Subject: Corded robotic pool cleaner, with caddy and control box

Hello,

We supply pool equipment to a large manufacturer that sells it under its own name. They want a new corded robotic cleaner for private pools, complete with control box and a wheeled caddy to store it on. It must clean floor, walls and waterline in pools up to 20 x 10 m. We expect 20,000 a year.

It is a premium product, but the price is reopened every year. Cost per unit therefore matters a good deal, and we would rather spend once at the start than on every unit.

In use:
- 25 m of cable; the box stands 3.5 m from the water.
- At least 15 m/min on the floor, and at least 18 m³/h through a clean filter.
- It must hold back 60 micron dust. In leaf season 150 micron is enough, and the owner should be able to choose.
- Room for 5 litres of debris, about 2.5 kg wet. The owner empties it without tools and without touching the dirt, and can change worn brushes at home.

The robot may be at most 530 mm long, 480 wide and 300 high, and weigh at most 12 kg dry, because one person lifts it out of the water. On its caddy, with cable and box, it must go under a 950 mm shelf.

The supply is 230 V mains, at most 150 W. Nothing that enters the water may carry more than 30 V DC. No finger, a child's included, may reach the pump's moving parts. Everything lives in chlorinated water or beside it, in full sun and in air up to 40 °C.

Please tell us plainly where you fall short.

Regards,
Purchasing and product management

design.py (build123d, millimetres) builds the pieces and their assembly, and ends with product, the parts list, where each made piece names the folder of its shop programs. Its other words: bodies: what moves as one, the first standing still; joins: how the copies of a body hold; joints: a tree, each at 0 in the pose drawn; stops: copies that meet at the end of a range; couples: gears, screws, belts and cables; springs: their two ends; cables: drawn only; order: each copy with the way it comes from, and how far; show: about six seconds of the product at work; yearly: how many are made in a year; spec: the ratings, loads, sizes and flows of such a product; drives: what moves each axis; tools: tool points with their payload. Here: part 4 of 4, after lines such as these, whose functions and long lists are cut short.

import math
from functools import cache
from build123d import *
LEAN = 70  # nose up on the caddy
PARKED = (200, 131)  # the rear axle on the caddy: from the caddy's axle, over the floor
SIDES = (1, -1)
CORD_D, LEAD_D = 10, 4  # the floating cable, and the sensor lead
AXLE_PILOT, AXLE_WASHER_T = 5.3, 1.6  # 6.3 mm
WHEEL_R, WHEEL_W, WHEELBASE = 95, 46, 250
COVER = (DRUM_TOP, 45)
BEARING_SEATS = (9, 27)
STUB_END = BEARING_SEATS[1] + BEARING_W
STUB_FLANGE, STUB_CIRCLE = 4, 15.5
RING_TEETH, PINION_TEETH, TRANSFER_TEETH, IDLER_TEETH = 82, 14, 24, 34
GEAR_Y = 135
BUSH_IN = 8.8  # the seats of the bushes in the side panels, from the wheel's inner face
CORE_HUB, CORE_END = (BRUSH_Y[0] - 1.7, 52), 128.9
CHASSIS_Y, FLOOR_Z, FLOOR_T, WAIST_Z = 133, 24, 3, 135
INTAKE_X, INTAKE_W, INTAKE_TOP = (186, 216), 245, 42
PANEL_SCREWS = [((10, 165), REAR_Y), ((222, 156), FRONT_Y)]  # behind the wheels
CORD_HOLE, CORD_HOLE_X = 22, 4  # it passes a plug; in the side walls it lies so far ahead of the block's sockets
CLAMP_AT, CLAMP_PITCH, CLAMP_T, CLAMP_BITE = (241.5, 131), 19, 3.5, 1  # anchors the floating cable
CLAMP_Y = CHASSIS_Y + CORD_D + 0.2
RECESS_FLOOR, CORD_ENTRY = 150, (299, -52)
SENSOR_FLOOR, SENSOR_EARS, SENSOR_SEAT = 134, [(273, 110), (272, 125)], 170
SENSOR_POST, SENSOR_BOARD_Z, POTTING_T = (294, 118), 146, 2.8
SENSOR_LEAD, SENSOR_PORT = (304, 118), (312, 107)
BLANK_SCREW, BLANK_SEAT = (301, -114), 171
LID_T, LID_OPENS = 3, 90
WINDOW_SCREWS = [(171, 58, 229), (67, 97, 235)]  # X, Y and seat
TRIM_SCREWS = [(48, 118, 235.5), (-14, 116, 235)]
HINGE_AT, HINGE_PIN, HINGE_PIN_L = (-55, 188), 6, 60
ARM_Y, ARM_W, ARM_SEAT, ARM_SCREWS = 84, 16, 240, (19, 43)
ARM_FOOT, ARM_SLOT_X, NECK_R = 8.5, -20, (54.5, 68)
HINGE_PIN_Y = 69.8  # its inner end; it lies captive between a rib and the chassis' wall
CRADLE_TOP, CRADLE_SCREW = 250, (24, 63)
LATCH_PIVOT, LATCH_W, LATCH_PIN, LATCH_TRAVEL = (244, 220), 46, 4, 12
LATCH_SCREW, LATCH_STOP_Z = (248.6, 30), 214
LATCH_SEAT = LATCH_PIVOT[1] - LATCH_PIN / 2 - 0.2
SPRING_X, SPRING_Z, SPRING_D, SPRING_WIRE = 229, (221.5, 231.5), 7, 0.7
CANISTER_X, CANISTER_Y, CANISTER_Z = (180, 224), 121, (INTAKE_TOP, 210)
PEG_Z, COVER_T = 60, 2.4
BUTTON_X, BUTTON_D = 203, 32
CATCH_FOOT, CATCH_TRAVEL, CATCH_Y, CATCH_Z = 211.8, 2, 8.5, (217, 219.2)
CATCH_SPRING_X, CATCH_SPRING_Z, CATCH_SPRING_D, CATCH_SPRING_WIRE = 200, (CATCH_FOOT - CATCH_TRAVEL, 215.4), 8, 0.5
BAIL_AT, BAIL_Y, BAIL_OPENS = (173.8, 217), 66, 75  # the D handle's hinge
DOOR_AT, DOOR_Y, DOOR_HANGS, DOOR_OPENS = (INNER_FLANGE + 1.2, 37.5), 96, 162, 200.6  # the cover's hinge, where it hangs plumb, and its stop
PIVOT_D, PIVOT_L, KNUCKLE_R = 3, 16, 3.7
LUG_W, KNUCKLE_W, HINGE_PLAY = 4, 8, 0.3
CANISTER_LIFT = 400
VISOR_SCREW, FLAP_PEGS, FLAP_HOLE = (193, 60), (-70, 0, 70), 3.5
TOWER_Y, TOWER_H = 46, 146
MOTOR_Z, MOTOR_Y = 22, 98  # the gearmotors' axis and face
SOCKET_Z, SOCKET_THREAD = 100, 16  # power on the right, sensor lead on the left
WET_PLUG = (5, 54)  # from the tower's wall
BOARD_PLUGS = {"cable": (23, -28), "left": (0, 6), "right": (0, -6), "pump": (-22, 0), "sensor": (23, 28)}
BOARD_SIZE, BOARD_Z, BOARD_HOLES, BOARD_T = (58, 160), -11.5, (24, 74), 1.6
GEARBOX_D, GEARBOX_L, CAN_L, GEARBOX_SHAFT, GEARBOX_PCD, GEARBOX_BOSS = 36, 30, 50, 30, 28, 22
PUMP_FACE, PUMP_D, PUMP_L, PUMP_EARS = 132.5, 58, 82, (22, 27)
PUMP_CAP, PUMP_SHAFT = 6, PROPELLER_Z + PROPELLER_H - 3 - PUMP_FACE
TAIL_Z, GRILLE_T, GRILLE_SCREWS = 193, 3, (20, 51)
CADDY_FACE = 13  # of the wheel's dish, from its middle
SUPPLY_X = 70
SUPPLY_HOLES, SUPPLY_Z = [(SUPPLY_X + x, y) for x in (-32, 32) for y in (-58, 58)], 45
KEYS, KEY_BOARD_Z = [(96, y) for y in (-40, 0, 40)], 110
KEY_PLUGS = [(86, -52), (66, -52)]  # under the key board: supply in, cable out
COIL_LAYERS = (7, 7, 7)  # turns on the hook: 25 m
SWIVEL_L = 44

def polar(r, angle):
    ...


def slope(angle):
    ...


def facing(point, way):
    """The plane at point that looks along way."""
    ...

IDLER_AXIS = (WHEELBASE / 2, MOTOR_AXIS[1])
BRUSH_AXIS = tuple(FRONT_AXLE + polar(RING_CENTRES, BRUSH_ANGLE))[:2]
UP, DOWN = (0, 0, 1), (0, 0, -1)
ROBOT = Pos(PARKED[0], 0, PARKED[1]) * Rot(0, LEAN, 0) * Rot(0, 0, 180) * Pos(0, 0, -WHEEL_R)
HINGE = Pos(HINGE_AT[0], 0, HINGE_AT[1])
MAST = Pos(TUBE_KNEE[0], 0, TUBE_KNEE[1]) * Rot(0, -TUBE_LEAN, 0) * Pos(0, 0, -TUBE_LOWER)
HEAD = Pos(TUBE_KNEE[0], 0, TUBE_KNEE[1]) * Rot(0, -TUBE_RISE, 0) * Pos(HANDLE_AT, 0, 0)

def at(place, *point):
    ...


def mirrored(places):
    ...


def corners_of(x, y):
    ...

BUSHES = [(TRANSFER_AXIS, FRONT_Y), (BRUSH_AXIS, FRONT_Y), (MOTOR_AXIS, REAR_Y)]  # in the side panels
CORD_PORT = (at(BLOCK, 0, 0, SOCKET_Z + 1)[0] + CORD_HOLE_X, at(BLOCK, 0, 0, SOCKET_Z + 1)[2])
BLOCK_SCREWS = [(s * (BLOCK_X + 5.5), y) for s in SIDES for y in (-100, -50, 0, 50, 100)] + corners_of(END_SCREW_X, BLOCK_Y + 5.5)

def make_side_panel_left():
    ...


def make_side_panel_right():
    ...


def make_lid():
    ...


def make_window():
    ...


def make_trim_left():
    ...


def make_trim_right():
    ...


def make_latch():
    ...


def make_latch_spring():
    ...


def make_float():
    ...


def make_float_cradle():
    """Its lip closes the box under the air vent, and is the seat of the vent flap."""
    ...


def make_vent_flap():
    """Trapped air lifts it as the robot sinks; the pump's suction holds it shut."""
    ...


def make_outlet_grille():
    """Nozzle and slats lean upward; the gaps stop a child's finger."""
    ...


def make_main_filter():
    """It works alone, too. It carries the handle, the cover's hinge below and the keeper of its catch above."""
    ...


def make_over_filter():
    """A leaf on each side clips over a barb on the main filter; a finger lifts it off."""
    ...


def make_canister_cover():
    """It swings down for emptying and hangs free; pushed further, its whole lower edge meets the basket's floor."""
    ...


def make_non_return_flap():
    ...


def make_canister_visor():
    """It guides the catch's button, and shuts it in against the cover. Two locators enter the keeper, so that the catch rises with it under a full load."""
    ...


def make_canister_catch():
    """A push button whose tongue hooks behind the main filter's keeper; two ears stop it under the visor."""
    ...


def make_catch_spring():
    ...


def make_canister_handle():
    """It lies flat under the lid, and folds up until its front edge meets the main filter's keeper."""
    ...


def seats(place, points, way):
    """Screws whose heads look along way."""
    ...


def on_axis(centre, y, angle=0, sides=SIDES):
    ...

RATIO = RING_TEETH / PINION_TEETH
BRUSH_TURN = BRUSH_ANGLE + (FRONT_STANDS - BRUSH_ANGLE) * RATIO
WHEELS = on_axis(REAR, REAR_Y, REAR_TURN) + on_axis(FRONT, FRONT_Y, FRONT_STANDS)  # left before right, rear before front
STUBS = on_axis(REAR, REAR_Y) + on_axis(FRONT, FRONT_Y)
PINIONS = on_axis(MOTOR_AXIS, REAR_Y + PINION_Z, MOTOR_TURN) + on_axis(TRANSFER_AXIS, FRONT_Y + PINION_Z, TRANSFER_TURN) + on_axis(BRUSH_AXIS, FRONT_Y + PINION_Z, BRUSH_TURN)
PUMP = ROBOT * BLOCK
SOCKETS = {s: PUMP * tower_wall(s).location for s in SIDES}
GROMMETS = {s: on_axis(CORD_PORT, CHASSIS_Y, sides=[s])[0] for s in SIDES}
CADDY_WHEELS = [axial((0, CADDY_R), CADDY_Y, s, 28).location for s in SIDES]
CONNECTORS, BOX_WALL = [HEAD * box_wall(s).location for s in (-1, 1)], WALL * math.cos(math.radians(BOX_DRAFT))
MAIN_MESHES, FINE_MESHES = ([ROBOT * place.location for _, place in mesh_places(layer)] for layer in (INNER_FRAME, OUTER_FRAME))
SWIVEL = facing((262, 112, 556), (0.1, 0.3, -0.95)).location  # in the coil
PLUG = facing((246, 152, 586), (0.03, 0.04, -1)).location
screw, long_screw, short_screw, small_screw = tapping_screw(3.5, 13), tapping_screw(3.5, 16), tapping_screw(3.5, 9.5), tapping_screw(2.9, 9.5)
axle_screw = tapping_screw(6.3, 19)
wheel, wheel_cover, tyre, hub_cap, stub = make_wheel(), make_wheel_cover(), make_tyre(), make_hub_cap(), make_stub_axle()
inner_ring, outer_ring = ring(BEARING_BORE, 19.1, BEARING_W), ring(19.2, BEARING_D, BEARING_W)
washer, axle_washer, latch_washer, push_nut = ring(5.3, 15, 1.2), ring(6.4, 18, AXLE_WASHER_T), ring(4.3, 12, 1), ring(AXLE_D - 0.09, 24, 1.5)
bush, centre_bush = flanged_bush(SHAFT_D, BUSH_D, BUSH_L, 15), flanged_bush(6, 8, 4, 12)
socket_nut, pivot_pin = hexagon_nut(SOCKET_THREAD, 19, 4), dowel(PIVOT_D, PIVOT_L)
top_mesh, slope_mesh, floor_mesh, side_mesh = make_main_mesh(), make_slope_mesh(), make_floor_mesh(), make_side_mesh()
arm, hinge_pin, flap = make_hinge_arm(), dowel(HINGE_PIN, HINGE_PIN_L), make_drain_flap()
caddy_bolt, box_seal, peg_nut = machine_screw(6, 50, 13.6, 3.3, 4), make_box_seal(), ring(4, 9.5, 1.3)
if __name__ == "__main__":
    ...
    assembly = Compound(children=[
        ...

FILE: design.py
        *[place * small_screw for place in seats(ROBOT, [(x, y, SENSOR_SEAT - 2.5) for x, y in SENSOR_EARS] + [(*BLANK_SCREW, BLANK_SEAT - 2)], DOWN)],  # Sensor screw
        ROBOT * make_side_panel_left(),  # Side panel left-1
        ROBOT * make_side_panel_right(),  # Side panel right-1
        *[place * Rot(180, 0, 0) * bush for centre, y in BUSHES for place in on_axis(centre, y - BUSH_IN)],  # Shaft bush
        *[place * bush for place in on_axis(BRUSH_AXIS, CORE_END, BRUSH_TURN)],  # Shaft bush
        *[ROBOT * facing((x, s * (y - STUB_FLANGE), z), (0, s, 0)).location * screw for s in SIDES for (x, z), y in PANEL_SCREWS],  # Panel screw
        *[place * stub for place in STUBS],  # Stub axle
        *[place * Pos(*polar(STUB_CIRCLE, 120 * k)) * long_screw for place in STUBS for k in range(3)],  # Stub screw
        *[place * Pos(0, 0, z) * inner_ring for place in STUBS for z in BEARING_SEATS],  # Bearing inner ring
        *[place * Pos(0, 0, z) * outer_ring for place in STUBS for z in BEARING_SEATS],  # Bearing outer ring
        *[place * wheel for place in WHEELS],  # Wheel
        *[place * wheel_cover for place in WHEELS],  # Wheel cover
        *[place * tyre for place in WHEELS],  # Tyre
        *[place * Pos(0, 0, STUB_END) * axle_washer for place in STUBS],  # Axle washer
        *[place * Pos(0, 0, STUB_END + AXLE_WASHER_T) * axle_screw for place in STUBS],  # Axle screw
        *[place * hub_cap for place in [w * Pos(0, 0, COVER[1] - 1) for w in WHEELS] + [w * Pos(0, 0, CADDY_FACE + 2) for w in CADDY_WHEELS]],  # Hub cap
        PUMP * make_outlet_grille(),  # Outlet grille-1
        *[place * screw for place in seats(PUMP, [(x, y, TAIL_Z + GRILLE_T) for x, y in corners_of(*GRILLE_SCREWS)], UP)],  # Grille screw

        ROBOT * make_canister_cover(),  # Canister cover-1
        ROBOT * make_canister_visor(),  # Canister visor-1
        ROBOT * make_canister_catch(),  # Canister catch-1
        ROBOT * Pos(CATCH_SPRING_X, 0, CATCH_SPRING_Z[0]) * make_catch_spring(),  # Catch spring-1
        *[place * small_screw for place in seats(ROBOT, mirrored([(*VISOR_SCREW, CANISTER_Z[1] - COVER_T - 0.16)]), DOWN)],  # Visor screw
        ROBOT * make_canister_handle(),  # Canister handle-1
        *[place * pivot_pin for place in on_axis(BAIL_AT, BAIL_Y + LUG_W - PIVOT_L)],  # Handle pin
        *[place * pivot_pin for place in on_axis(DOOR_AT, DOOR_Y + KNUCKLE_W - PIVOT_L)],  # Cover pin
        ROBOT * make_non_return_flap(),  # Non return flap-1
        *[place * peg_nut for place in seats(ROBOT, [(CANISTER_X[1] - COVER_T - 3, y, PEG_Z) for y in FLAP_PEGS], (-1, 0, 0))],  # Peg nut
        ROBOT * make_main_filter(),  # Main filter-1
        MAIN_MESHES[0] * top_mesh,  # Main mesh-1
        MAIN_MESHES[1] * slope_mesh,  # Main slope mesh-1
        MAIN_MESHES[2] * floor_mesh,  # Main floor mesh-1
        *[place * side_mesh for place in MAIN_MESHES[3:]],  # Main side mesh
        ROBOT * make_over_filter(),  # Over filter-1
        FINE_MESHES[0] * top_mesh,  # Fine mesh-1
        FINE_MESHES[1] * slope_mesh,  # Fine slope mesh-1
        FINE_MESHES[2] * floor_mesh,  # Fine floor mesh-1
        *[place * side_mesh for place in FINE_MESHES[3:]],  # Fine side mesh

        ROBOT * make_lid(),  # Lid-1
        ROBOT * make_window(),  # Window-1
        *[place * short_screw for place in seats(ROBOT, [(x, y, z - 2) for x, y, z in mirrored(WINDOW_SCREWS)], DOWN)],  # Window screw
        ROBOT * make_trim_left(),  # Trim left-1
        ROBOT * make_trim_right(),  # Trim right-1
        *[place * small_screw for place in seats(ROBOT, [(x, y, z - 2) for x, y, z in mirrored(TRIM_SCREWS)], DOWN)],  # Trim screw
        ROBOT * make_float(),  # Float-1
        ROBOT * make_float_cradle(),  # Float cradle-1
        *[place * short_screw for place in seats(ROBOT, mirrored([(*CRADLE_SCREW, CRADLE_TOP - 2)]), DOWN)],  # Cradle screw
        ROBOT * Pos(0, 0, CRADLE_TOP) * make_vent_flap(),  # Vent flap-1
        *[ROBOT * Pos(0, s * ARM_Y, 0) * arm for s in SIDES],  # Hinge arm
        *[place * long_screw for place in seats(ROBOT, mirrored([(x, ARM_Y, ARM_SEAT - ARM_FOOT) for x in ARM_SCREWS]), DOWN)],  # Arm screw
        *[ROBOT * facing((HINGE_AT[0], s * HINGE_PIN_Y, HINGE_AT[1]), (0, s, 0)).location * hinge_pin for s in SIDES],  # Hinge pin
        ROBOT * make_latch(),  # Latch-1
        ROBOT * Pos(SPRING_X, 0, SPRING_Z[0]) * make_latch_spring(),  # Latch spring-1
        *[place * latch_washer for place in seats(ROBOT, mirrored([(*LATCH_SCREW, LATCH_SEAT)]), DOWN)],  # Latch washer
        *[place * small_screw for place in seats(ROBOT, mirrored([(*LATCH_SCREW, LATCH_SEAT - 1)]), DOWN)],  # Latch screw
    ])


# ---------------------------------------------------------------- The product

def n(name, *numbers):
    return [f"{name}-{k}" for k in numbers or (1,)]


def upto(name, count):
    return n(name, *range(1, count + 1))


def ones(*names):
    return [f"{name}-1" for name in names]


def way(place, *direction):
    return tuple(Vector(at(place, *direction)) - place.position)


def made(material, finish, *names):
    return {name: {"folder": name.lower().replace(" ", "_"), "material": material, "finish": finish} for name in names}


def bought(what, *names, **more):
    return {name: {"bought": what, **more} for name in names}


def thread(d, pitch, z0, z1, male=False, x=0, y=0):
    return {"male": male, "d": d, "pitch": pitch, "from": [x, y, z0], "to": [x, y, z1]}


def put(copies, place=None, direction=UP, travel=40):
    return {"put": copies, "from": way(place, *direction), "travel": travel} if place else {"put": copies}


def group(name, *steps):
    return {"group": name, "steps": list(steps)}


def hinge(name, on, place, **more):
    return {"name": name, "type": "hinge", "on": on, "moves": name, "at": at(place, 0, 0, 0), "axis": way(ROBOT, 0, 1, 0), **more}


def run(body, place, *stations):
    """Points of a cable, each with its heading."""
    return [[body, at(place, *s[:3]), way(place, *s[3:])] for s in stations]


def cable(d, finish, *runs):
    return {"d": d, "finish": finish, "through": sum(runs, [])}


def coil():
    """The cable's turns on the hook; they lie on the robot's lid."""
    points, turns = [], [(layer, k + layer % 2 / 2) for layer, count in enumerate(COIL_LAYERS) for k in range(count)]
    for k, (layer, slot) in enumerate(turns):
        t, half = (slot + 0.45 * (k * 5 % 3 - 1)) / 6.6 + 0.07, 76 + 6 * (k * 5 % 6) + 6 * layer
        x, top = 223 + (CORD_D + 0.2) * slot, 670 + 0.35 * slot ** 2 + 0.85 * CORD_D * layer
        mix = lambda a, b, t=t: a + (b - a) * t
        side = [(mix(222, 301), 0.66 * half, 590, 0.1, 0.33, -1), (mix(254, 345), half, 432, 0.36, 0.06, -1), (mix(322, 386), 0.86 * half, mix(290, 322), 0.6, -0.4, -1)]
        turn = [(x, 0, top, 0, -1, 0), *((a, -b, c, u, -v, w) for a, b, c, u, v, w in side), (mix(376, 406), 0, mix(196, 236) + 6 * layer, 0, 1, 0)]
        points += turn + [(a, b, c, -u, -v, -w) for a, b, c, u, v, w in reversed(side)]
    return run("caddy", Location(), *points[:-1])


BLUE, BLACK, GREY, PALE = "#1d3560 plastic", "#151515 plastic", "#8a8a88 plastic", "#c9cacb plastic"
STAINLESS = {"material": "stainless steel 316", "finish": "stainless steel"}
GEARMOTOR = "planetary gear motor 36 mm, 30 V, 200 rpm, 0.9 N m, 19 W, stainless shaft 8 x 30 with two flats"
PUMP_MOTOR = "brushed DC motor 58 mm, 30 V, 2800 rpm, 0.25 N m, 73 W, with thermal protector, two 608 bearings, stainless shaft"
WET = {"material": "PA6 and stainless steel 316", "finish": BLACK}

SOCKET_THREADS, PLUG_THREADS = [thread(SOCKET_THREAD, 1.5, 0, -8, True), thread(12, 1, 4, 15, True)], [thread(12, 1, WET_PLUG[0], 15)]
MESHES = {"main_mesh": "mesh", "slope_mesh": "slope mesh", "floor_mesh": "floor mesh", "side_mesh": "side mesh"}
FILTERS = {"Main filter": ("Main", MAIN_MESHES), "Over filter": ("Fine", FINE_MESHES)}  # woven polyester, 150 and 60 micron
PANELS = {frame: [f"{grade} {name}-1" for name in MESHES.values()] + [f"{grade} side mesh-2"] for frame, (grade, _) in FILTERS.items()}
LEFT_RIGHT = (("left", 1, 1), ("right", 2, -1))
RUN_OUT, CARRY_X = 900, PARKED[0] + (PARKED[1] - WHEEL_R) / math.sin(math.radians(LEAN))

pieces = {
    **made("PP-GF30", BLUE, "Chassis"),
    **made("ASA", BLUE, "Shell", "Side panel left", "Side panel right", "Lid", "Sensor blank"),
    **made("ASA", BLACK, "Wheel cover"),
    **made("ASA", GREY, "Outlet grille", "Float cradle", "Canister cover", "Canister visor", "Canister catch", "Canister handle"),
    **made("ABS", "#b9b7b2 paint", "Trim left", "Trim right"),
    **made("PC", "clear", "Window"),
    **made("PC", "#ddd6c2 plastic", "Sensor lens", "Sensor block"),
    **made("acetal (POM)", PALE, "Wheel"),
    **made("acetal (POM)", "white plastic", "Motor gear", "Transfer gear", "Pinion", "Idler gear"),  # water lubricates them; nylon would swell and bind
    **made("acetal (POM)", BLACK, "Hinge arm", "Latch"),
    **made("acetal (POM)", BLUE, "Centre support"),
    **made("PA6-GF30", BLACK, "Stub axle", "Motor mount", "Cable clamp"),
    **made("PA6-GF30", "#e6d59a plastic", "Propeller"),
    **made("PP-GF30", BLACK, "Motor housing", "Motor cover", "Inlet plate", "Brush core"),
    **made("PP", BLACK, "Pump duct", "Hub cap", "Caddy base", "Caddy wheel", "Robot rest", "Caddy handle", "Handle grip", "Cable hook", "Box bracket"),  # the caddy's in a UV-stabilised grade
    **made("PP", PALE, "Main filter", "Over filter"),
    **{f"{grade} {name}": {"folder": folder, "material": "fabric", "finish": "#e4e6e6 fabric"} for grade, _ in FILTERS.values() for folder, name in MESHES.items()},
    **made("TPU", "#121212 plastic", "Tyre", "Intake skirt"),
    **made("TPE", "#9a9a98 plastic", "Brush", "Non return flap", "Keypad"),
    **made("TPE", BLACK, "Box band", "Socket cap"),
    **made("rubber EPDM", "black rubber", "Block gasket", "Drain flap", "Vent flap"),
    **made("foam", "#dcdad2 plastic", "Float"),  # expanded polystyrene
    **made("foam", BLACK, "Nose float", "Side float", "Tail float"),  # expanded polypropylene
    **made("foam", "#8f929c plastic", "Caddy tyre"),  # EVA
    **made("PC-ABS V0", "#f1f0ee plastic", "Box bottom", "Box top"),  # UV-stabilised grade
    **made("stainless steel 316", "stainless steel", "Pinion shaft", "Brush shaft"),
    **made("stainless steel 316", "stainless steel", "Latch spring", "Catch spring", "Caddy axle"),
    **made("mild steel S235", "#a3a39d paint", "Caddy tube"),
    **made("FR4", "green", "Motor board", "Sensor board", "Key board"),
    **bought("TAPPING 3.5x13", "Grip screw", "Box screw", "Bracket screw", "Skirt screw", "Flap screw", "Support screw", "Cover screw", "Duct screw", "Shell screw",
             "Panel screw", "Grille screw", "Clamp screw", **STAINLESS),
    **bought("TAPPING 3.5x9.5", "Window screw", "Cradle screw", **STAINLESS),
    **bought("TAPPING 3.5x16", "Mount screw", "Pump screw", "Block screw", "Stub screw", "Arm screw", **STAINLESS),
    **bought("TAPPING 2.9x9.5", "Key board screw", "Supply screw", "Board screw", "Sensor screw", "Visor screw", "Trim screw", "Latch screw", **STAINLESS),
    **bought("TAPPING 4.8x13", "Idler screw", **STAINLESS),
    **bought("TAPPING 6.3x19", "Axle screw", **STAINLESS),
    **bought("TAPPING 4.8x55", "Hook screw", **STAINLESS),
    **bought("ISO7380 M3x8", "Gearbox screw", **STAINLESS),  # with a locking patch
    **bought("ISO7380 M4x10", "Propeller screw", **STAINLESS),  # with a locking patch
    **bought("button head screw with collar ISO 7380-2, M6 x 50, A4", "Caddy bolt", **STAINLESS, threads=[thread(6, 1, 0, -50, True)]),
    **bought("DIN466 M6", "Hand nut", finish="black"),
    **bought("ISO7040 M6", "Handle nut", **STAINLESS),
    **bought("ISO7089 M6", "Handle washer", **STAINLESS),
    **bought("ISO2338 6x60", "Hinge pin", **STAINLESS),
    **bought("ISO2338 3x16", "Handle pin", "Cover pin", **STAINLESS),
    **bought("slotted spring pin ISO 8752 6 x 40, heavy duty, stainless", "Rest pin", **STAINLESS),
    **bought("DIN6799 5", "Pinion clip", **STAINLESS),
    **bought("DIN6799 6", "Shaft clip", **STAINLESS),
    **bought("ORING 3.5x1.5", "Box seal", material="rubber EPDM", finish="black rubber"),
    **bought("push-on retaining washer 4 mm, stainless", "Peg nut", **STAINLESS),
    **bought("two-part polyurethane potting resin", "Potting", material="resin", finish=BLACK, grams=2.5),
    **bought("large washer ISO 7093 M5, A4", "Washer", **STAINLESS),
    **bought("large washer ISO 7093 M6, A4", "Axle washer", **STAINLESS),
    **bought("large washer ISO 7093 M4, A4", "Latch washer", **STAINLESS),
    **bought("push-on retaining washer 12.7 mm, stainless", "Push nut", **STAINLESS),
    **bought("BEARING 6902", "Bearing inner ring", "Bearing outer ring", **STAINLESS),
    **bought("flanged plain bush 8 x 10 x 7.5, flange 15, plastic", "Shaft bush", material="acetal (POM)", finish="dark grey plastic", grams=0.45),
    **bought("flanged plain bush 6 x 8 x 4, flange 12, plastic", "Centre bush", material="acetal (POM)", finish="dark grey plastic", grams=0.2),
    **bought("rotary shaft seal 8 x 22 x 7, twin lip, FKM, stainless spring", "Shaft seal", material="rubber FKM", finish="black rubber", grams=5),
    **bought("M12 panel plug, L-coded, 4 pins, 63 V, 16 A, potted, IP68, with O-ring", "Power socket", **WET, grams=18, threads=SOCKET_THREADS),
    **bought("M12 panel plug, A-coded, 4 pins, 60 V, 4 A, potted, IP68, with O-ring", "Sensor socket", **WET, grams=17, threads=SOCKET_THREADS),
    **bought("moulded M12 cable coupler, L-coded, 4 contacts, 63 V, 16 A, IP68", "Power plug", **WET, grams=20, threads=PLUG_THREADS),
    **bought("moulded M12 cable coupler, A-coded, 4 contacts, 60 V, 4 A, IP68", "Sensor plug", **WET, grams=18, threads=PLUG_THREADS),
    **bought("locknut M16 x 1.5, nylon", "Socket nut", material="PA6", finish="dark grey plastic", grams=1.3, threads=[thread(SOCKET_THREAD, 1.5, 0, 4)]),
    **bought("slit grommet for a hole of 22 and a cable of 10, EPDM", "Cable grommet", material="rubber EPDM", finish="black rubber", grams=2.6),
    **bought("slit grommet for a hole of 22 and a cable of 4, EPDM", "Lead grommet", material="rubber EPDM", finish="black rubber", grams=3),
    **bought("slit grommet with bend sleeve for a hole of 22 and a cable of 10, EPDM", "Bend sleeve", material="rubber EPDM", finish="black rubber", grams=5),
    **bought(GEARMOTOR, "Gearmotor", material="steel and zinc", finish="zinc steel", grams=360, threads=[thread(3, 0.5, 0, -7, False, *polar(GEARBOX_PCD / 2, 45 + 90 * k)) for k in range(4)]),
    **bought(GEARMOTOR, "Gearmotor shaft", **STAINLESS, grams=14),
    **bought(PUMP_MOTOR, "Pump motor", material="zinc steel", finish="zinc steel", grams=620),
    **bought(PUMP_MOTOR, "Pump rotor", **STAINLESS, grams=380, threads=[thread(4, 0.7, PUMP_SHAFT, PUMP_SHAFT - 10)]),
    **bought("silica gel sachet 5 g", "Desiccant", material="paper", finish="#d9b27c paper", grams=5),
    **bought("gel-filled pressure and temperature sensor 2 bar, 3.3 V, I2C", "Pressure sensor", **STAINLESS, grams=0.5),
    **bought("open frame power supply 230 V to 30 V, 8.3 A, 250 W without fan, 94 % efficient, class II, fused", "Power supply", material="FR4", finish="dark grey", grams=380),
    **bought("round panel socket M20, 3 sunk contacts, 10 A, IP68", "Cable socket", material="PA6", finish=BLACK, grams=12, threads=[thread(20, 1, 0, -11, True)]),
    **bought("round mains inlet M16, 2 pins, 250 V, 6 A, IP68", "Mains inlet", material="PA6", finish=BLACK, grams=7, threads=[thread(SOCKET_THREAD, 1.5, 0, -11, True)]),
    **bought("panel nut M20 x 1, nylon", "Connector nut", material="PA6", finish=BLACK, grams=1.5, threads=[thread(20, 1, 0, 3.5)]),
    **bought("round cable plug M20, 3 pins, 10 A, IP68", "Cable plug", material="PA6", finish=BLACK, grams=25),
    **bought("sealed in-line cable swivel, 3 contacts, 30 V, 8 A", "Swivel body", "Swivel rotor", material="PA6", finish="#a29a8a plastic", grams=35),
}

bodies = {
    "caddy": [],
    "robot": ones("Chassis", "Intake skirt", "Centre support", "Motor housing", "Block gasket", "Motor cover", "Motor board", "Pump motor", "Desiccant",
                  "Power socket", "Sensor socket", "Power plug", "Sensor plug", "Cable grommet", "Lead grommet", "Bend sleeve", "Cable clamp",
                  "Inlet plate", "Pump duct", "Shell", "Sensor lens", "Sensor block", "Sensor board", "Pressure sensor", "Potting", "Sensor blank", "Nose float", "Side panel left", "Side panel right", "Outlet grille")
    + [copy for name, count in {"Skirt screw": 3, "Drain flap": 2, "Flap screw": 4, "Centre bush": 2, "Support screw": 2, "Cover screw": len(BLOCK_SCREWS), "Board screw": 4, "Gearmotor": 2,
                                "Motor mount": 2, "Gearbox screw": 8, "Mount screw": 4, "Pump screw": 4, "Shaft seal": 3, "Socket nut": 2, "Clamp screw": 2, "Duct screw": 4, "Block screw": 4,
                                "Washer": 2, "Axle washer": 4, "Idler screw": 2, "Shell screw": 2, "Sensor screw": 4, "Shaft bush": 6, "Panel screw": 4, "Stub axle": 4, "Stub screw": 12,
                                "Bearing inner ring": 8, "Axle screw": 4, "Grille screw": 4, "Hinge pin": 2, "Side float": 2, "Tail float": 2}.items() for copy in upto(name, count)],
    "propeller": ones("Pump rotor", "Propeller", "Propeller screw"),
    "canister": ones(*FILTERS) + sum(PANELS.values(), []) + upto("Cover pin", 2),
    "canister cover": ones("Canister cover", "Canister visor", "Catch spring", "Non return flap") + upto("Visor screw", 2) + upto("Peg nut", len(FLAP_PEGS)),
    "handle": ones("Canister handle") + upto("Handle pin", 2),
    "catch": ones("Canister catch"),
    "lid": ones("Lid", "Window", "Trim left", "Trim right", "Float", "Float cradle", "Vent flap", "Latch spring") + upto("Window screw", 4) + upto("Trim screw", 4) + upto("Cradle screw", 2)
    + upto("Hinge arm", 2) + upto("Arm screw", 4) + upto("Latch washer", 2) + upto("Latch screw", 2),
    "latch": ones("Latch"),
    "swivel": ones("Swivel rotor"),
    "plug": ones("Cable plug"),
}
LID_OPEN = {"latch": LATCH_TRAVEL, "lid": LID_OPENS}
joints = [
    {"name": "robot", "type": "turn-slide", "on": "caddy", "moves": "robot", "at": (CARRY_X, 0, PARKED[1]), "axis": (1, 0, 0), "about": (0, -1, 0),
     "range": {"slide": [0, RUN_OUT], "turn": [0, LEAN]}, "after": {"robot.slide": RUN_OUT}, "loose": True},
    {**hinge("swivel", "caddy", SWIVEL, slack=True), "axis": way(SWIVEL, *UP)},
    {**hinge("plug", "caddy", PLUG, slack=True), "axis": way(PLUG, *UP)},
    {**hinge("propeller", "robot", PUMP), "axis": way(PUMP, *UP)},
    hinge("latch", "lid", ROBOT * Pos(LATCH_PIVOT[0], 0, LATCH_PIVOT[1]), range=[0, LATCH_TRAVEL]),
    {**hinge("lid", "robot", ROBOT * HINGE, range=[0, LID_OPENS], after={"latch": LATCH_TRAVEL}, holds_by="hand"), "axis": way(ROBOT, 0, -1, 0)},
    {"name": "canister", "type": "slide", "on": "robot", "moves": "canister", "at": at(ROBOT, 150, 0, INTAKE_TOP), "axis": way(ROBOT, *UP), "range": [0, CANISTER_LIFT],
     "after": LID_OPEN, "comes_out": True, "holds_by": "hand"},
    hinge("handle", "canister", ROBOT * Pos(BAIL_AT[0], 0, BAIL_AT[1]), range=[0, BAIL_OPENS], after=LID_OPEN, holds_by="hand"),
    hinge("canister cover", "canister", ROBOT * Pos(DOOR_AT[0], 0, DOOR_AT[1]), range=[0, DOOR_OPENS], holds_by="hand",
          after={"robot.slide": RUN_OUT, "lid": LID_OPENS, "canister": CANISTER_LIFT, "catch": CATCH_TRAVEL}),
    {"name": "catch", "type": "slide", "on": "canister cover", "moves": "catch", "at": at(ROBOT, BUTTON_X, 0, CATCH_Z[0]), "axis": way(ROBOT, *DOWN), "range": [0, CATCH_TRAVEL]},
]
joins = [["Caddy axle-1", "Caddy base-1", "press"], ["Rest pin-1", "Caddy tube-1", "press"], ["Socket cap-1", "Cable socket-1", "press"], ["Keypad-1", "Box top-1", "press"],
         ["Sensor lens-1", "Sensor block-1", "weld"], ["Pressure sensor-1", "Sensor block-1", "glue"], ["Shaft seal-3", "Motor housing-1", "press"], ["Inlet plate-1", "Motor housing-1", "press"],
         *([panel, f"{frame}-1", "overmould"] for frame in FILTERS for panel in PANELS[frame]), ["Over filter-1", "Main filter-1", "snap"],
         ["Cable grommet-1", "Chassis-1", "press"], ["Lead grommet-1", "Chassis-1", "press"], ["Bend sleeve-1", "Shell-1", "press"], ["Vent flap-1", "Float cradle-1", "press"],
         ["Potting-1", "Sensor block-1", "glue"], *([copy, "Canister cover-1", "press"] for copy in ones("Non return flap") + upto("Peg nut", len(FLAP_PEGS)))]
couples, drives = [], [{"joint": "propeller", "by": ["Pump motor-1", "Pump rotor-1"], "rated": 0.25, "peak": 0.4, "speed": 2800 * 6}]  # the board's limit of 4.8 A sets the peak

for side, k, s in LEFT_RIGHT:
    for end, w in (("rear", k), ("front", k + 2)):
        rings = n("Bearing outer ring", 2 * w - 1, 2 * w)
        bodies[f"{side} {end} wheel"] = [f"{name}-{w}" for name in ("Wheel", "Wheel cover", "Tyre", "Hub cap")] + rings
        joints.append(hinge(f"{side} {end} wheel", "robot", WHEELS[w - 1]))
        joins += [[f"Wheel cover-{w}", f"Wheel-{w}", "press"], [f"Tyre-{w}", f"Wheel-{w}", "press"], [f"Hub cap-{w}", f"Wheel cover-{w}", "snap"], *([r, f"Wheel-{w}", "press"] for r in rings),
                  *([r, f"Stub axle-{w}", "press"] for r in n("Bearing inner ring", 2 * w - 1, 2 * w))]
    trains = (("motor pinion", k, f"Pinion shaft-{k}", f"Motor gear-{k}", []), ("front pinion", k + 2, f"Pinion shaft-{k + 2}", f"Transfer gear-{k}", []),
              ("brush", k + 4, f"Brush shaft-{k}", f"Brush core-{k}", n("Brush", k) + n("Shaft bush", k + 6)))
    for name, p, shaft, hub, more in trains:
        bodies[f"{side} {name}"] = [f"Pinion-{p}", f"Pinion clip-{p}", f"Shaft clip-{p}", shaft, hub, *more]
        joints.append(hinge(f"{side} {name}", "robot", PINIONS[p - 1]))
        joins += [[f"Pinion-{p}", shaft, "press"], [hub, shaft, "press"], *([m, hub, "press"] for m in more)]
    bodies[f"{side} motor pinion"] += n("Gearmotor shaft", k)
    bodies[f"{side} idler"] = n("Idler gear", k)
    bodies[f"{side} caddy wheel"] = [f"Caddy wheel-{k}", f"Caddy tyre-{k}", f"Hub cap-{k + 4}"]
    joints += [hinge(f"{side} idler", "robot", on_axis(IDLER_AXIS, GEAR_Y)[k - 1]), hinge(f"{side} caddy wheel", "caddy", CADDY_WHEELS[k - 1])]
    joins += [[f"Caddy tyre-{k}", f"Caddy wheel-{k}", "press"], [f"Hub cap-{k + 4}", f"Caddy wheel-{k}", "snap"], [f"Push nut-{k}", "Caddy axle-1", "press"],
              [f"Centre bush-{k}", "Centre support-1", "press"], [f"Shaft seal-{k}", "Motor housing-1", "press"], [f"Hinge pin-{k}", "Shell-1", "press"],
              [f"Side float-{k}", "Chassis-1", "press"], [f"Tail float-{k}", f"Hinge pin-{k}", "press"],
              [f"Handle pin-{k}", "Canister handle-1", "press"], [f"Cover pin-{k}", "Main filter-1", "press"],
              *([b, f"Side panel {side}-1", "press"] for b in n("Shaft bush", k, k + 2, k + 4))]
    couples += [{"follows": f"{side} {follower}", "drive": f"{side} {driver}", "ratio": ratio, "between": list(pair)} for follower, driver, ratio, *pair in (
        ("motor pinion", "rear wheel", RATIO, f"Pinion-{k}", f"Wheel-{k}"),
        ("idler", "motor pinion", -TRANSFER_TEETH / IDLER_TEETH, f"Idler gear-{k}", f"Motor gear-{k}"),
        ("front pinion", "idler", -IDLER_TEETH / TRANSFER_TEETH, f"Transfer gear-{k}", f"Idler gear-{k}"),
        ("front wheel", "front pinion", 1 / RATIO, f"Wheel-{k + 2}", f"Pinion-{k + 2}"),
        ("brush", "front wheel", RATIO, f"Pinion-{k + 4}", f"Wheel-{k + 2}"))]
    drives.append({"joint": f"{side} rear wheel", "by": [f"Gearmotor-{k}", f"Gearmotor shaft-{k}"], "rated": 3, "peak": 8, "speed": 28 * 6})


def each_side(steps):
    """The same steps on the left and on the right: steps(k, outward, side)."""
    return [step for side, k, s in LEFT_RIGHT for step in steps(k, (0, s, 0), side)]


def wheel_steps(w, out):
    inward = tuple(-v for v in out)
    bearing = lambda k: [f"Bearing outer ring-{k}", f"Bearing inner ring-{k}"]
    return [put(n("Stub axle", w), ROBOT, out), put(n("Stub screw", 3 * w - 2, 3 * w - 1, 3 * w), ROBOT, out, 60),
            group(f"wheel {w}", put(n("Wheel", w)), put(bearing(2 * w - 1), ROBOT, inward), put(bearing(2 * w), ROBOT, out), put(n("Wheel cover", w), ROBOT, out), put(n("Tyre", w), ROBOT, out, 60)),
            put([f"@wheel {w}"], ROBOT, out, 60), put(n("Axle washer", w), ROBOT, out), put(n("Axle screw", w), ROBOT, out), put(n("Hub cap", w), ROBOT, out)]


def shaft_steps(shaft, p, out, travel):
    return [group(f"shaft {p}", put([shaft]), put(n("Shaft clip", p), PINIONS[p - 1], (-1, 0, 0), 20)), put([f"@shaft {p}"], ROBOT, out, travel)]


def backward(out):
    return tuple(-v for v in out)


def socket_steps(name, k, side):
    return [put(ones(name), SOCKETS[side], UP, 90), {"put": n("Socket nut", k), "path": [way(SOCKETS[side], 0, 0, -15), way(PUMP, 0, 0, -130)]}]


def plug_steps(name, grommet_name, side):
    """The plug goes in through the side wall; a hand reaches its nut through the hatch."""
    return [{"put": ones(name), "path": [way(SOCKETS[side], 0, 0, 14), way(ROBOT, CORD_HOLE_X, 0, 0), way(ROBOT, 0, side * 110, 0)]}, put(ones(grommet_name), GROMMETS[side])]


def filter_steps(frame):
    """The panels lie on the mould's core, inside the frame."""
    inward = (DOWN, DOWN, DOWN, UP, DOWN)
    return [put(ones(frame)), *({"put": [panel], "path": [way(place, 0, 0, 6 * z), way(ROBOT, 190, 0, 0)]} for panel, place, (_, _, z) in zip(PANELS[frame], FILTERS[frame][1], inward))]


block_steps = group(
    "motor block", put(ones("Motor housing")),
    *socket_steps("Power socket", 1, -1), *socket_steps("Sensor socket", 2, 1),
    put(ones("Pump motor", "Pump rotor"), PUMP, DOWN, 190), put(upto("Pump screw", 4), PUMP, DOWN, 150), put(n("Shaft seal", 3), PUMP, UP, 55),
    *each_side(lambda k, out, side: [
        group(f"{side} gearmotor", put([f"Gearmotor-{k}", f"Gearmotor shaft-{k}"]), put(n("Motor mount", k), PUMP, out), put(n("Gearbox screw", *range(4 * k - 3, 4 * k + 1)), PUMP, out)),
        {"put": [f"@{side} gearmotor"], "path": [way(PUMP, 0, -24.3 * out[1], 0), way(PUMP, 0, 0, -60)]},
        put(n("Mount screw", 2 * k - 1, 2 * k), PUMP, DOWN), put(n("Shaft seal", k), PUMP, out)]),
    put(ones("Desiccant"), PUMP, DOWN, 50), put(ones("Block gasket"), PUMP, DOWN),
    group("block cover", put(ones("Motor cover")), put(ones("Motor board"), PUMP), put(upto("Board screw", 4), PUMP)),
    put(["@block cover"], PUMP, DOWN), put(upto("Cover screw", len(BLOCK_SCREWS)), PUMP, DOWN),
    put(ones("Inlet plate"), PUMP), put(ones("Propeller"), PUMP), put(ones("Propeller screw"), PUMP), put(ones("Pump duct"), PUMP), put(upto("Duct screw", 4), PUMP, UP, 60))
canister_steps = group(
    "canister", put(ones("Canister cover")), *(put(ones(name), ROBOT) for name in ("Catch spring", "Canister catch", "Canister visor")), put(upto("Visor screw", 2), ROBOT, DOWN, 190),
    put(ones("Non return flap"), ROBOT, (-1, 0, 0), 60), put(upto("Peg nut", len(FLAP_PEGS)), ROBOT, (-1, 0, 0), 60),
    group("main filter", *filter_steps("Main filter"), put(ones("Canister handle"), ROBOT, (-1, 0, 0)), *each_side(lambda k, out, side: [put(n("Handle pin", k), ROBOT, out, 80)])),
    {**put(["@main filter"], ROBOT, (-1, 0, 0)), "aside": {"Canister catch-1": way(ROBOT, 0, 0, 0.3 - CATCH_TRAVEL)}}, *each_side(lambda k, out, side: [put(n("Cover pin", k), ROBOT, out)]),
    group("over filter", *filter_steps("Over filter")), put(["@over filter"], ROBOT, (-1, 0, 0), 190))
lid_steps = group(
    "lid", put(ones("Lid")), put(ones("Window"), ROBOT, DOWN, 60), put(upto("Window screw", 4), ROBOT, DOWN), put(ones("Trim left", "Trim right"), ROBOT), put(upto("Trim screw", 4), ROBOT, DOWN),
    put(ones("Float"), ROBOT, DOWN), group("cradle", put(ones("Float cradle")), put(ones("Vent flap"), ROBOT)), put(["@cradle"], ROBOT, DOWN), put(upto("Cradle screw", 2), ROBOT, DOWN),
    put(ones("Latch spring"), ROBOT, DOWN), put(ones("Latch"), ROBOT, DOWN), put(upto("Latch washer", 2), ROBOT, DOWN), put(upto("Latch screw", 2), ROBOT, DOWN))
shell_steps = group(
    "shell", put(ones("Shell")), put(ones("Bend sleeve"), ROBOT, UP, 70),
    group("sensor", put(ones("Sensor block")), put(ones("Pressure sensor"), ROBOT, UP, 70), {"put": ones("Potting"), "in_place": "poured"},
          put(ones("Sensor board"), ROBOT, UP, 60), put(ones("Sensor screw"), ROBOT, UP, 60), put(ones("Sensor lens"), ROBOT)),
    put(["@sensor"], ROBOT, DOWN, 130), put(ones("Sensor blank"), ROBOT), put(n("Sensor screw", 2, 3, 4), ROBOT, DOWN, 100),
    {"put": upto("Hinge arm", 2), "path": [way(ROBOT, 85, 0, 0), way(ROBOT, 0, 0, 120)]}, put(upto("Tail float", 2), ROBOT, DOWN, 100),
    *each_side(lambda k, out, side: [put(n("Hinge pin", k), ROBOT, out, 75)]),
    lid_steps, {"put": ["@lid"], "path": [way(ROBOT, -3.4, 0, 0.6), way(ROBOT, 0, 0, 100)]}, put(upto("Arm screw", 4), ROBOT, DOWN, 120))
robot_steps = group(
    "robot", put(ones("Chassis")), put(ones("Intake skirt") + upto("Drain flap", 2), ROBOT, DOWN), put(upto("Skirt screw", 3) + upto("Flap screw", 4), ROBOT, DOWN),
    group("centre support", put(ones("Centre support")), *each_side(lambda k, out, side: [put(n("Centre bush", k), ROBOT, out)])),
    put(["@centre support"], ROBOT, (1, 0, 0), 100), put(upto("Support screw", 2), ROBOT, (-1, 0, 0)), put(ones("Nose float"), ROBOT, (1, 0, 0), 100),
    block_steps, put(["@motor block"], ROBOT, UP, 220),
    *each_side(lambda k, out, side: [
        put(n("Block screw", 2 * k - 1, 2 * k), ROBOT, out), put([f"Motor gear-{k}", f"Transfer gear-{k}"], ROBOT, out),
        *shaft_steps(f"Pinion shaft-{k}", k, out, 40), *shaft_steps(f"Pinion shaft-{k + 2}", k + 2, out, 40),
        put(n("Idler gear", k), ROBOT, out, 60), put(n("Washer", k), ROBOT, out), put(n("Idler screw", k), ROBOT, out)]),
    canister_steps, put(["@canister"], ROBOT, UP, 200), shell_steps, put(["@shell"], ROBOT, UP, 170), put(upto("Shell screw", 2), ROBOT, DOWN, 170),
    *plug_steps("Power plug", "Cable grommet", -1), *plug_steps("Sensor plug", "Lead grommet", 1), put(ones("Cable clamp"), ROBOT, (0, -1, 0)), put(upto("Clamp screw", 2), ROBOT, (0, -1, 0)),
    *each_side(lambda k, out, side: [
        group(f"{side} brush", put(n("Brush core", k)), put(n("Shaft bush", k + 6), ROBOT, out)), put([f"@{side} brush"], ROBOT, (1, 0, 0), 110),
        *shaft_steps(f"Brush shaft-{k}", k + 4, out, 160), put(n("Side float", k), ROBOT, out),
        group(f"{side} panel", put(ones(f"Side panel {side}")), put(n("Shaft bush", k, k + 2, k + 4), ROBOT, backward(out))), put([f"@{side} panel"], ROBOT, out, 60),
        put(n("Panel screw", 2 * k - 1, 2 * k), ROBOT, out), put(n("Pinion", k, k + 2, k + 4), ROBOT, out),
        *(put(n("Pinion clip", p), PINIONS[p - 1], (-1, 0, 0), 20) for p in (k, k + 2, k + 4)), *wheel_steps(k, out), *wheel_steps(k + 2, out)]),
    put(ones("Outlet grille"), PUMP), put(upto("Grille screw", 4), PUMP), {"put": upto("Brush", 2), "in_place": "wound"})
box_steps = group(
    "control box", put(ones("Box bottom")), put(ones("Cable socket"), CONNECTORS[0]), put(ones("Mains inlet"), CONNECTORS[1]),
    put(ones("Connector nut"), CONNECTORS[0], DOWN, 20), put(n("Socket nut", 3), CONNECTORS[1], DOWN, 20),
    put(ones("Power supply"), HEAD, UP, 60), put(upto("Supply screw", 4), HEAD, UP, 60), put(ones("Box band") + upto("Box seal", 4), HEAD),
    group("box top", put(ones("Box top")), put(ones("Keypad"), HEAD, DOWN, 60), put(ones("Key board"), HEAD, DOWN), put(upto("Key board screw", 4), HEAD, DOWN)),
    put(["@box top"], HEAD), put(upto("Box screw", 4), HEAD, DOWN, 85), put(ones("Socket cap"), CONNECTORS[0]))
order = [
    put(ones("Caddy base")), put(ones("Caddy axle"), Location(), (0, 1, 0), 420),
    *each_side(lambda k, out, side: [
        group(f"{side} caddy wheel", put(n("Caddy wheel", k)), put(n("Caddy tyre", k), Location(), out)),
        put([f"@{side} caddy wheel"], Location(), out, 70), put(n("Push nut", k), Location(), out), put(n("Hub cap", k + 4), Location(), out)]),
    put(ones("Caddy tube"), MAST, UP, 80), put(ones("Caddy bolt"), MAST, (1, 0, 0), 60), put(ones("Hand nut"), MAST, (-1, 0, 0)),
    put(ones("Robot rest"), MAST, (1, 0, 0)), put(ones("Rest pin"), MAST, (0, 1, 0), 50),
    group("handle", put(ones("Caddy handle")), put(ones("Handle grip"), Location(), (-1, 0, 0)), put(upto("Grip screw", 2), Location(), (1, 0, 0), 60)),
    put(["@handle"], HEAD, DOWN, 60), put(ones("Box bracket"), HEAD), put(n("Caddy bolt", 2), HEAD, DOWN, 60), put(ones("Handle washer"), HEAD), put(ones("Handle nut"), HEAD),
    put(ones("Cable hook"), HEAD, DOWN), put(ones("Hook screw"), HEAD, UP, 60),
    box_steps, put(["@control box"], HEAD, UP, 30), put(upto("Bracket screw", 4), HEAD, DOWN),
    robot_steps, put(["@robot"], Location(), (1, 0, 0), 400),
    put(ones("Swivel body", "Swivel rotor"), Location(), (0, 1, 0)), put(ones("Cable plug"), Location(), (0, 1, 0)),
]

CORD, RED, DARK, YELLOW = "#a29a8a plastic", "#b3261e plastic", "black rubber", "#d8b62a plastic"
TWO_PINS, THREE_PINS = (-1.98, 1.98), (-3.96, 0, 3.96)  # JST VH
GEARMOTOR_PINS = (-1.25, 1.25)  # JST XA, so that the gearmotors' leads and the pump's can't be swapped
PLUG_TOP = BOARD_Z + BOARD_T + 10
SOCKET_END = TOWER_Y - SOCKET_Z * slope(0.6) - 8
CLAMPED = -(CHASSIS_Y + CLAMP_Y) / 2


def plugged(name, dx, dy, z=PLUG_TOP):
    """A wire that comes down on a plug of the motor board."""
    return BOARD_PLUGS[name][0] + dx, BOARD_PLUGS[name][1] + dy, z, *DOWN


def leads(d, finishes, offsets, stations):
    """Wires side by side: stations(offset) gives the run of each."""
    return [cable(d, finish, stations(offset)) for finish, offset in zip(finishes, offsets)]


# Rails: 230 V mains, class II, from the inlet to the fused power supply; 30 V, 8.3 A from that to the key board, whose power key switches it, and through the socket,
# the floating cable, its swivel and the power plug to the motor board; 3.3 V from a regulator on each of those two boards, the robot's behind a diode and its own reserve.
# The cable has 2 x 1.5 mm2 and 0.5 mm2 for data in a foamed jacket: it weighs 72 g a metre and displaces 78. Out and back it has 0.58 ohm.
# The data core is a LIN bus at 30 V, with a transceiver and a clamp at each end. Stored, the cable is unplugged and the mains cord is off.
# Left and right gearmotor: an H-bridge with a shunt each, 0.9 A, limited to 1.5 A, by two leads. Pump motor: a MOSFET with a shunt, 2.7 A at its 53 W, limited to 4.8 A, by two leads.
# So the robot draws 4.5 A (135 W, 27.4 V at the robot); the supply then runs at half load, and its 9 W warm the box by 18 K.
# All three at their limits would draw 7.8 A, so the motor board holds the total at 4.6 A, easing the wheels before the pump.
# Sensor board (attitude, lamp) and pressure sensor: 3.3 V and I2C by the sensor lead and its plug. There are no brakes or encoders; the power key cuts all drives.
# In the block each lead has a loop, so that the board is plugged in with the cover beside the housing.
cables = [
    cable(CORD_D, CORD, run("robot", ROBOT, (*CORD_ENTRY, RECESS_FLOOR, *UP), (*CORD_ENTRY, RECESS_FLOOR + 28, *UP), (292, -54, 222, -0.5, -0.1, 1)),
          run("caddy", Location(), (272, 104, 404, 0.4, 0.6, -0.8), (300, 130, 310, 0.2, 0.2, -1), (338, 150, 266, 1, 0.4, 0), (366, 164, 310, -0.3, 0, 1), (296, 140, 452, -0.5, -0.2, 1)),
          run("swivel", SWIVEL, (0, 0, SWIVEL_L + 4, *DOWN), (0, 0, 30, *DOWN))),
    cable(CORD_D, CORD, run("caddy", SWIVEL, (0, 0, -30, *DOWN), (0, 0, -SWIVEL_L - 4, *DOWN)), coil(),
          run("caddy", Location(), (298, 98, 596, -0.1, 0.1, 1), (272, 126, 636, -1, 1, 0)), run("plug", PLUG, (0, 0, -12, *UP), (0, 0, 12, *UP))),
    cable(CORD_D, CORD, run("robot", ROBOT, (*CORD_ENTRY, RECESS_FLOOR, *DOWN), (*CORD_ENTRY, RECESS_FLOOR - 5, *DOWN), (294, -83, 114, -0.15, -1, 0), (281, -121, 124, -0.6, -0.8, 0.3),
                            (CLAMP_AT[0] + 7, CLAMPED, CLAMP_AT[1], -1, 0, 0), (CLAMP_AT[0] - 9, CLAMPED, CLAMP_AT[1], -1, 0, 0), (120, -143.5, CLAMP_AT[1], -1, -0.08, 0),
                            (44, -153, CLAMP_AT[1], -1, 0, 0), (CORD_PORT[0], -CHASSIS_Y + 1, CORD_PORT[1], -0.3, 1, 0)),
          run("robot", SOCKETS[-1], (0, 0, WET_PLUG[1], *DOWN), (0, 0, WET_PLUG[1] - 12, *DOWN))),
    cable(LEAD_D, DARK, run("robot", ROBOT, (*SENSOR_LEAD, SENSOR_BOARD_Z, *DOWN), (*SENSOR_LEAD, SENSOR_FLOOR - 1, *DOWN), (290, 119, 119, -1, 0.2, 0), (250, 138, 129, -1, 0.25, 0),
                            (180, 145, 128, -1, 0, 0), (120, 137, 128, -1, 0, 0), (36, 152, 130, -1, 0, 0), (CORD_PORT[0], CHASSIS_Y - 1, CORD_PORT[1], -0.15, -1, 0)),
          run("robot", SOCKETS[1], (0, 0, WET_PLUG[1], *DOWN), (0, 0, WET_PLUG[1] - 12, *DOWN))),
    *leads(2, (RED, DARK, YELLOW), THREE_PINS, lambda p: run("robot", PUMP, (0.6 * p, -SOCKET_END, SOCKET_Z, 0, 1, 0), (0.6 * p, 5.6 - SOCKET_END, SOCKET_Z - 8, *DOWN), (24 + 0.6 * p, -33, 50, 0.2, -0.1, -1),
                                                          (27 + 0.6 * p, -54, 34, 0, -1, -0.1), (27 + 0.6 * p, -76, 23, *DOWN), (27 + 0.6 * p, -48, 13, 0, 1, 0), plugged("cable", 0, p))),
    *leads(1, (RED, DARK, YELLOW, CORD), (-3, -1, 1, 3), lambda p: run("robot", PUMP, (0.4 * p, SOCKET_END, SOCKET_Z, 0, -1, 0), (0.4 * p, SOCKET_END - 5, SOCKET_Z - 7, *DOWN), (24 + 0.6 * p, 32, 50, 0.2, 0, -1),
                                                                       (30 + 0.6 * p, 14, 36, 0, -1, -0.2), (30 + 0.6 * p, -10, 25, *DOWN), (30 + 0.6 * p, 12, 14, 0, 1, -0.1), plugged("sensor", 0, p, PLUG_TOP - 4))),
    *leads(2, (RED, DARK), SIDES, lambda s: run("robot", PUMP, (-20, 6 * s, PUMP_FACE - PUMP_L - 4, *DOWN), (2, 2 * s, 38, 1, 0, 0), (22, 2 * s, 26, *DOWN), (-2, 2 * s, 14, -1, 0, 0),
                                             plugged("pump", 0, TWO_PINS[s > 0]))),
    *(wire for side, _, y in LEFT_RIGHT for wire in leads(1.5, (RED, DARK), SIDES, lambda s: run(
        "robot", PUMP, (12 * s, 14 * y, MOTOR_Z, 0, -y, 0), (6 * s - 13, 7 * y, 28 + s, -1, 0, 0.2), (s - 27, 22 * y, 31, 0, y, 0), (s - 27, 68 * y, 21, *DOWN), (s - 27, 24 * y, 11, 0.2, -y, 0),
        plugged(side, GEARMOTOR_PINS[s > 0], 0, PLUG_TOP - 3)))),
    cable(2, DARK, run("robot", ROBOT, (*SENSOR_PORT, SENSOR_FLOOR + 5, *UP), (*SENSOR_PORT, SENSOR_BOARD_Z, *UP))),
    *leads(2, ("#6b4226 plastic", "#2a55a5 plastic"), SIDES, lambda s: run("caddy", CONNECTORS[1], (3 * s, 0, -16, *DOWN))
           + run("caddy", HEAD, (52 + 3 * s, 74, 72, 0.4, -1, 0.4), (SUPPLY_X - 8 + 4 * s, 58, SUPPLY_Z + 11.6, *DOWN))),
    *leads(2, (RED, DARK), TWO_PINS, lambda p: run("caddy", HEAD, (SUPPLY_X - 8 + 2 * p, -58, SUPPLY_Z + 11.6, *UP), (KEY_PLUGS[0][0] + p, KEY_PLUGS[0][1], KEY_BOARD_Z - 10, *UP))),
    *leads(2, (RED, DARK, YELLOW), THREE_PINS, lambda p: run("caddy", CONNECTORS[0], (p, 0, -16, *DOWN))
           + run("caddy", HEAD, (56 + p, -74, 74, 0.5, 0.6, 1), (KEY_PLUGS[1][0] + p, KEY_PLUGS[1][1], KEY_BOARD_Z - 10, *UP))),
]

STRETCH = 330
ROLLED = math.degrees(STRETCH / WHEEL_R)

product = {
    "name": "Robotic pool cleaner on its caddy",
    "yearly": 20000,
    "pieces": pieces,
    "bodies": bodies,
    "joins": joins,
    "joints": joints,
    "stops": [{"joint": "lid", "at": LID_OPENS, "between": ["Hinge arm-1", "Shell-1"]}, {"joint": "latch", "at": LATCH_TRAVEL, "between": ["Latch-1", "Lid-1"]},
              {"joint": "latch", "at": 0, "between": ["Latch-1", "Lid-1"]}, {"joint": "canister", "at": 0, "between": ["Over filter-1", "Chassis-1"]},
              *({"joint": "handle", "at": end, "between": ["Canister handle-1", "Main filter-1"]} for end in (0, BAIL_OPENS)),
              *({"joint": "canister cover", "at": end, "between": ["Canister cover-1", f"{frame}-1"]} for end, frame in zip((0, DOOR_OPENS), FILTERS)),
              {"joint": "catch", "at": 0, "between": ["Canister catch-1", "Canister visor-1"]}, {"joint": "catch", "at": CATCH_TRAVEL, "between": ["Canister catch-1", "Canister cover-1"]}],
    "couples": couples,
    "drives": drives,
    "tools": [{"on": "Main filter-1", "at": at(ROBOT, 150, 0, 130), "payload_kg": 2.5}],  # five litres of wet leaves
    "springs": [{"copy": "Latch spring-1", "from": ["lid", at(ROBOT, SPRING_X, 0, SPRING_Z[1])], "to": ["latch", at(ROBOT, SPRING_X, 0, SPRING_Z[0])]},
                {"copy": "Catch spring-1", "from": ["canister cover", at(ROBOT, CATCH_SPRING_X, 0, CATCH_SPRING_Z[0])], "to": ["catch", at(ROBOT, CATCH_SPRING_X, 0, CATCH_SPRING_Z[1])]}],
    "cables": cables,
    "order": order,
    "show": [{"move": {"robot.slide": RUN_OUT}, "seconds": 0.7}, {"move": {"robot.turn": LEAN}, "seconds": 0.5},
             {"move": {"robot.slide": RUN_OUT - STRETCH, "left rear wheel": ROLLED, "right rear wheel": ROLLED, "propeller": 2160}, "seconds": 1.3, "steady": True},
             {"move": {"robot.slide": RUN_OUT, "left rear wheel": 0, "right rear wheel": 0, "propeller": 4320}, "seconds": 1.3, "steady": True},
             {"move": {"latch": LATCH_TRAVEL}, "seconds": 0.2}, {"move": {"lid": LID_OPENS}, "seconds": 0.6}, {"move": {"handle": BAIL_OPENS}, "seconds": 0.4},
             {"move": {"canister": CANISTER_LIFT}, "seconds": 0.7}, {"move": {"catch": CATCH_TRAVEL}, "seconds": 0.2}, {"move": {"canister cover": DOOR_HANGS}, "seconds": 0.7}],
    "spec": {"grams": 10200 + 3900, "volts": 230, "watts": 150,
             "flows": [{"of": "water", "bar": 0.05, "in": at(ROBOT, sum(INTAKE_X) / 2, 0, FLOOR_Z + 2), "out": at(PUMP, 6.7, 20, TAIL_Z + 6), "bore": 6}]},
}
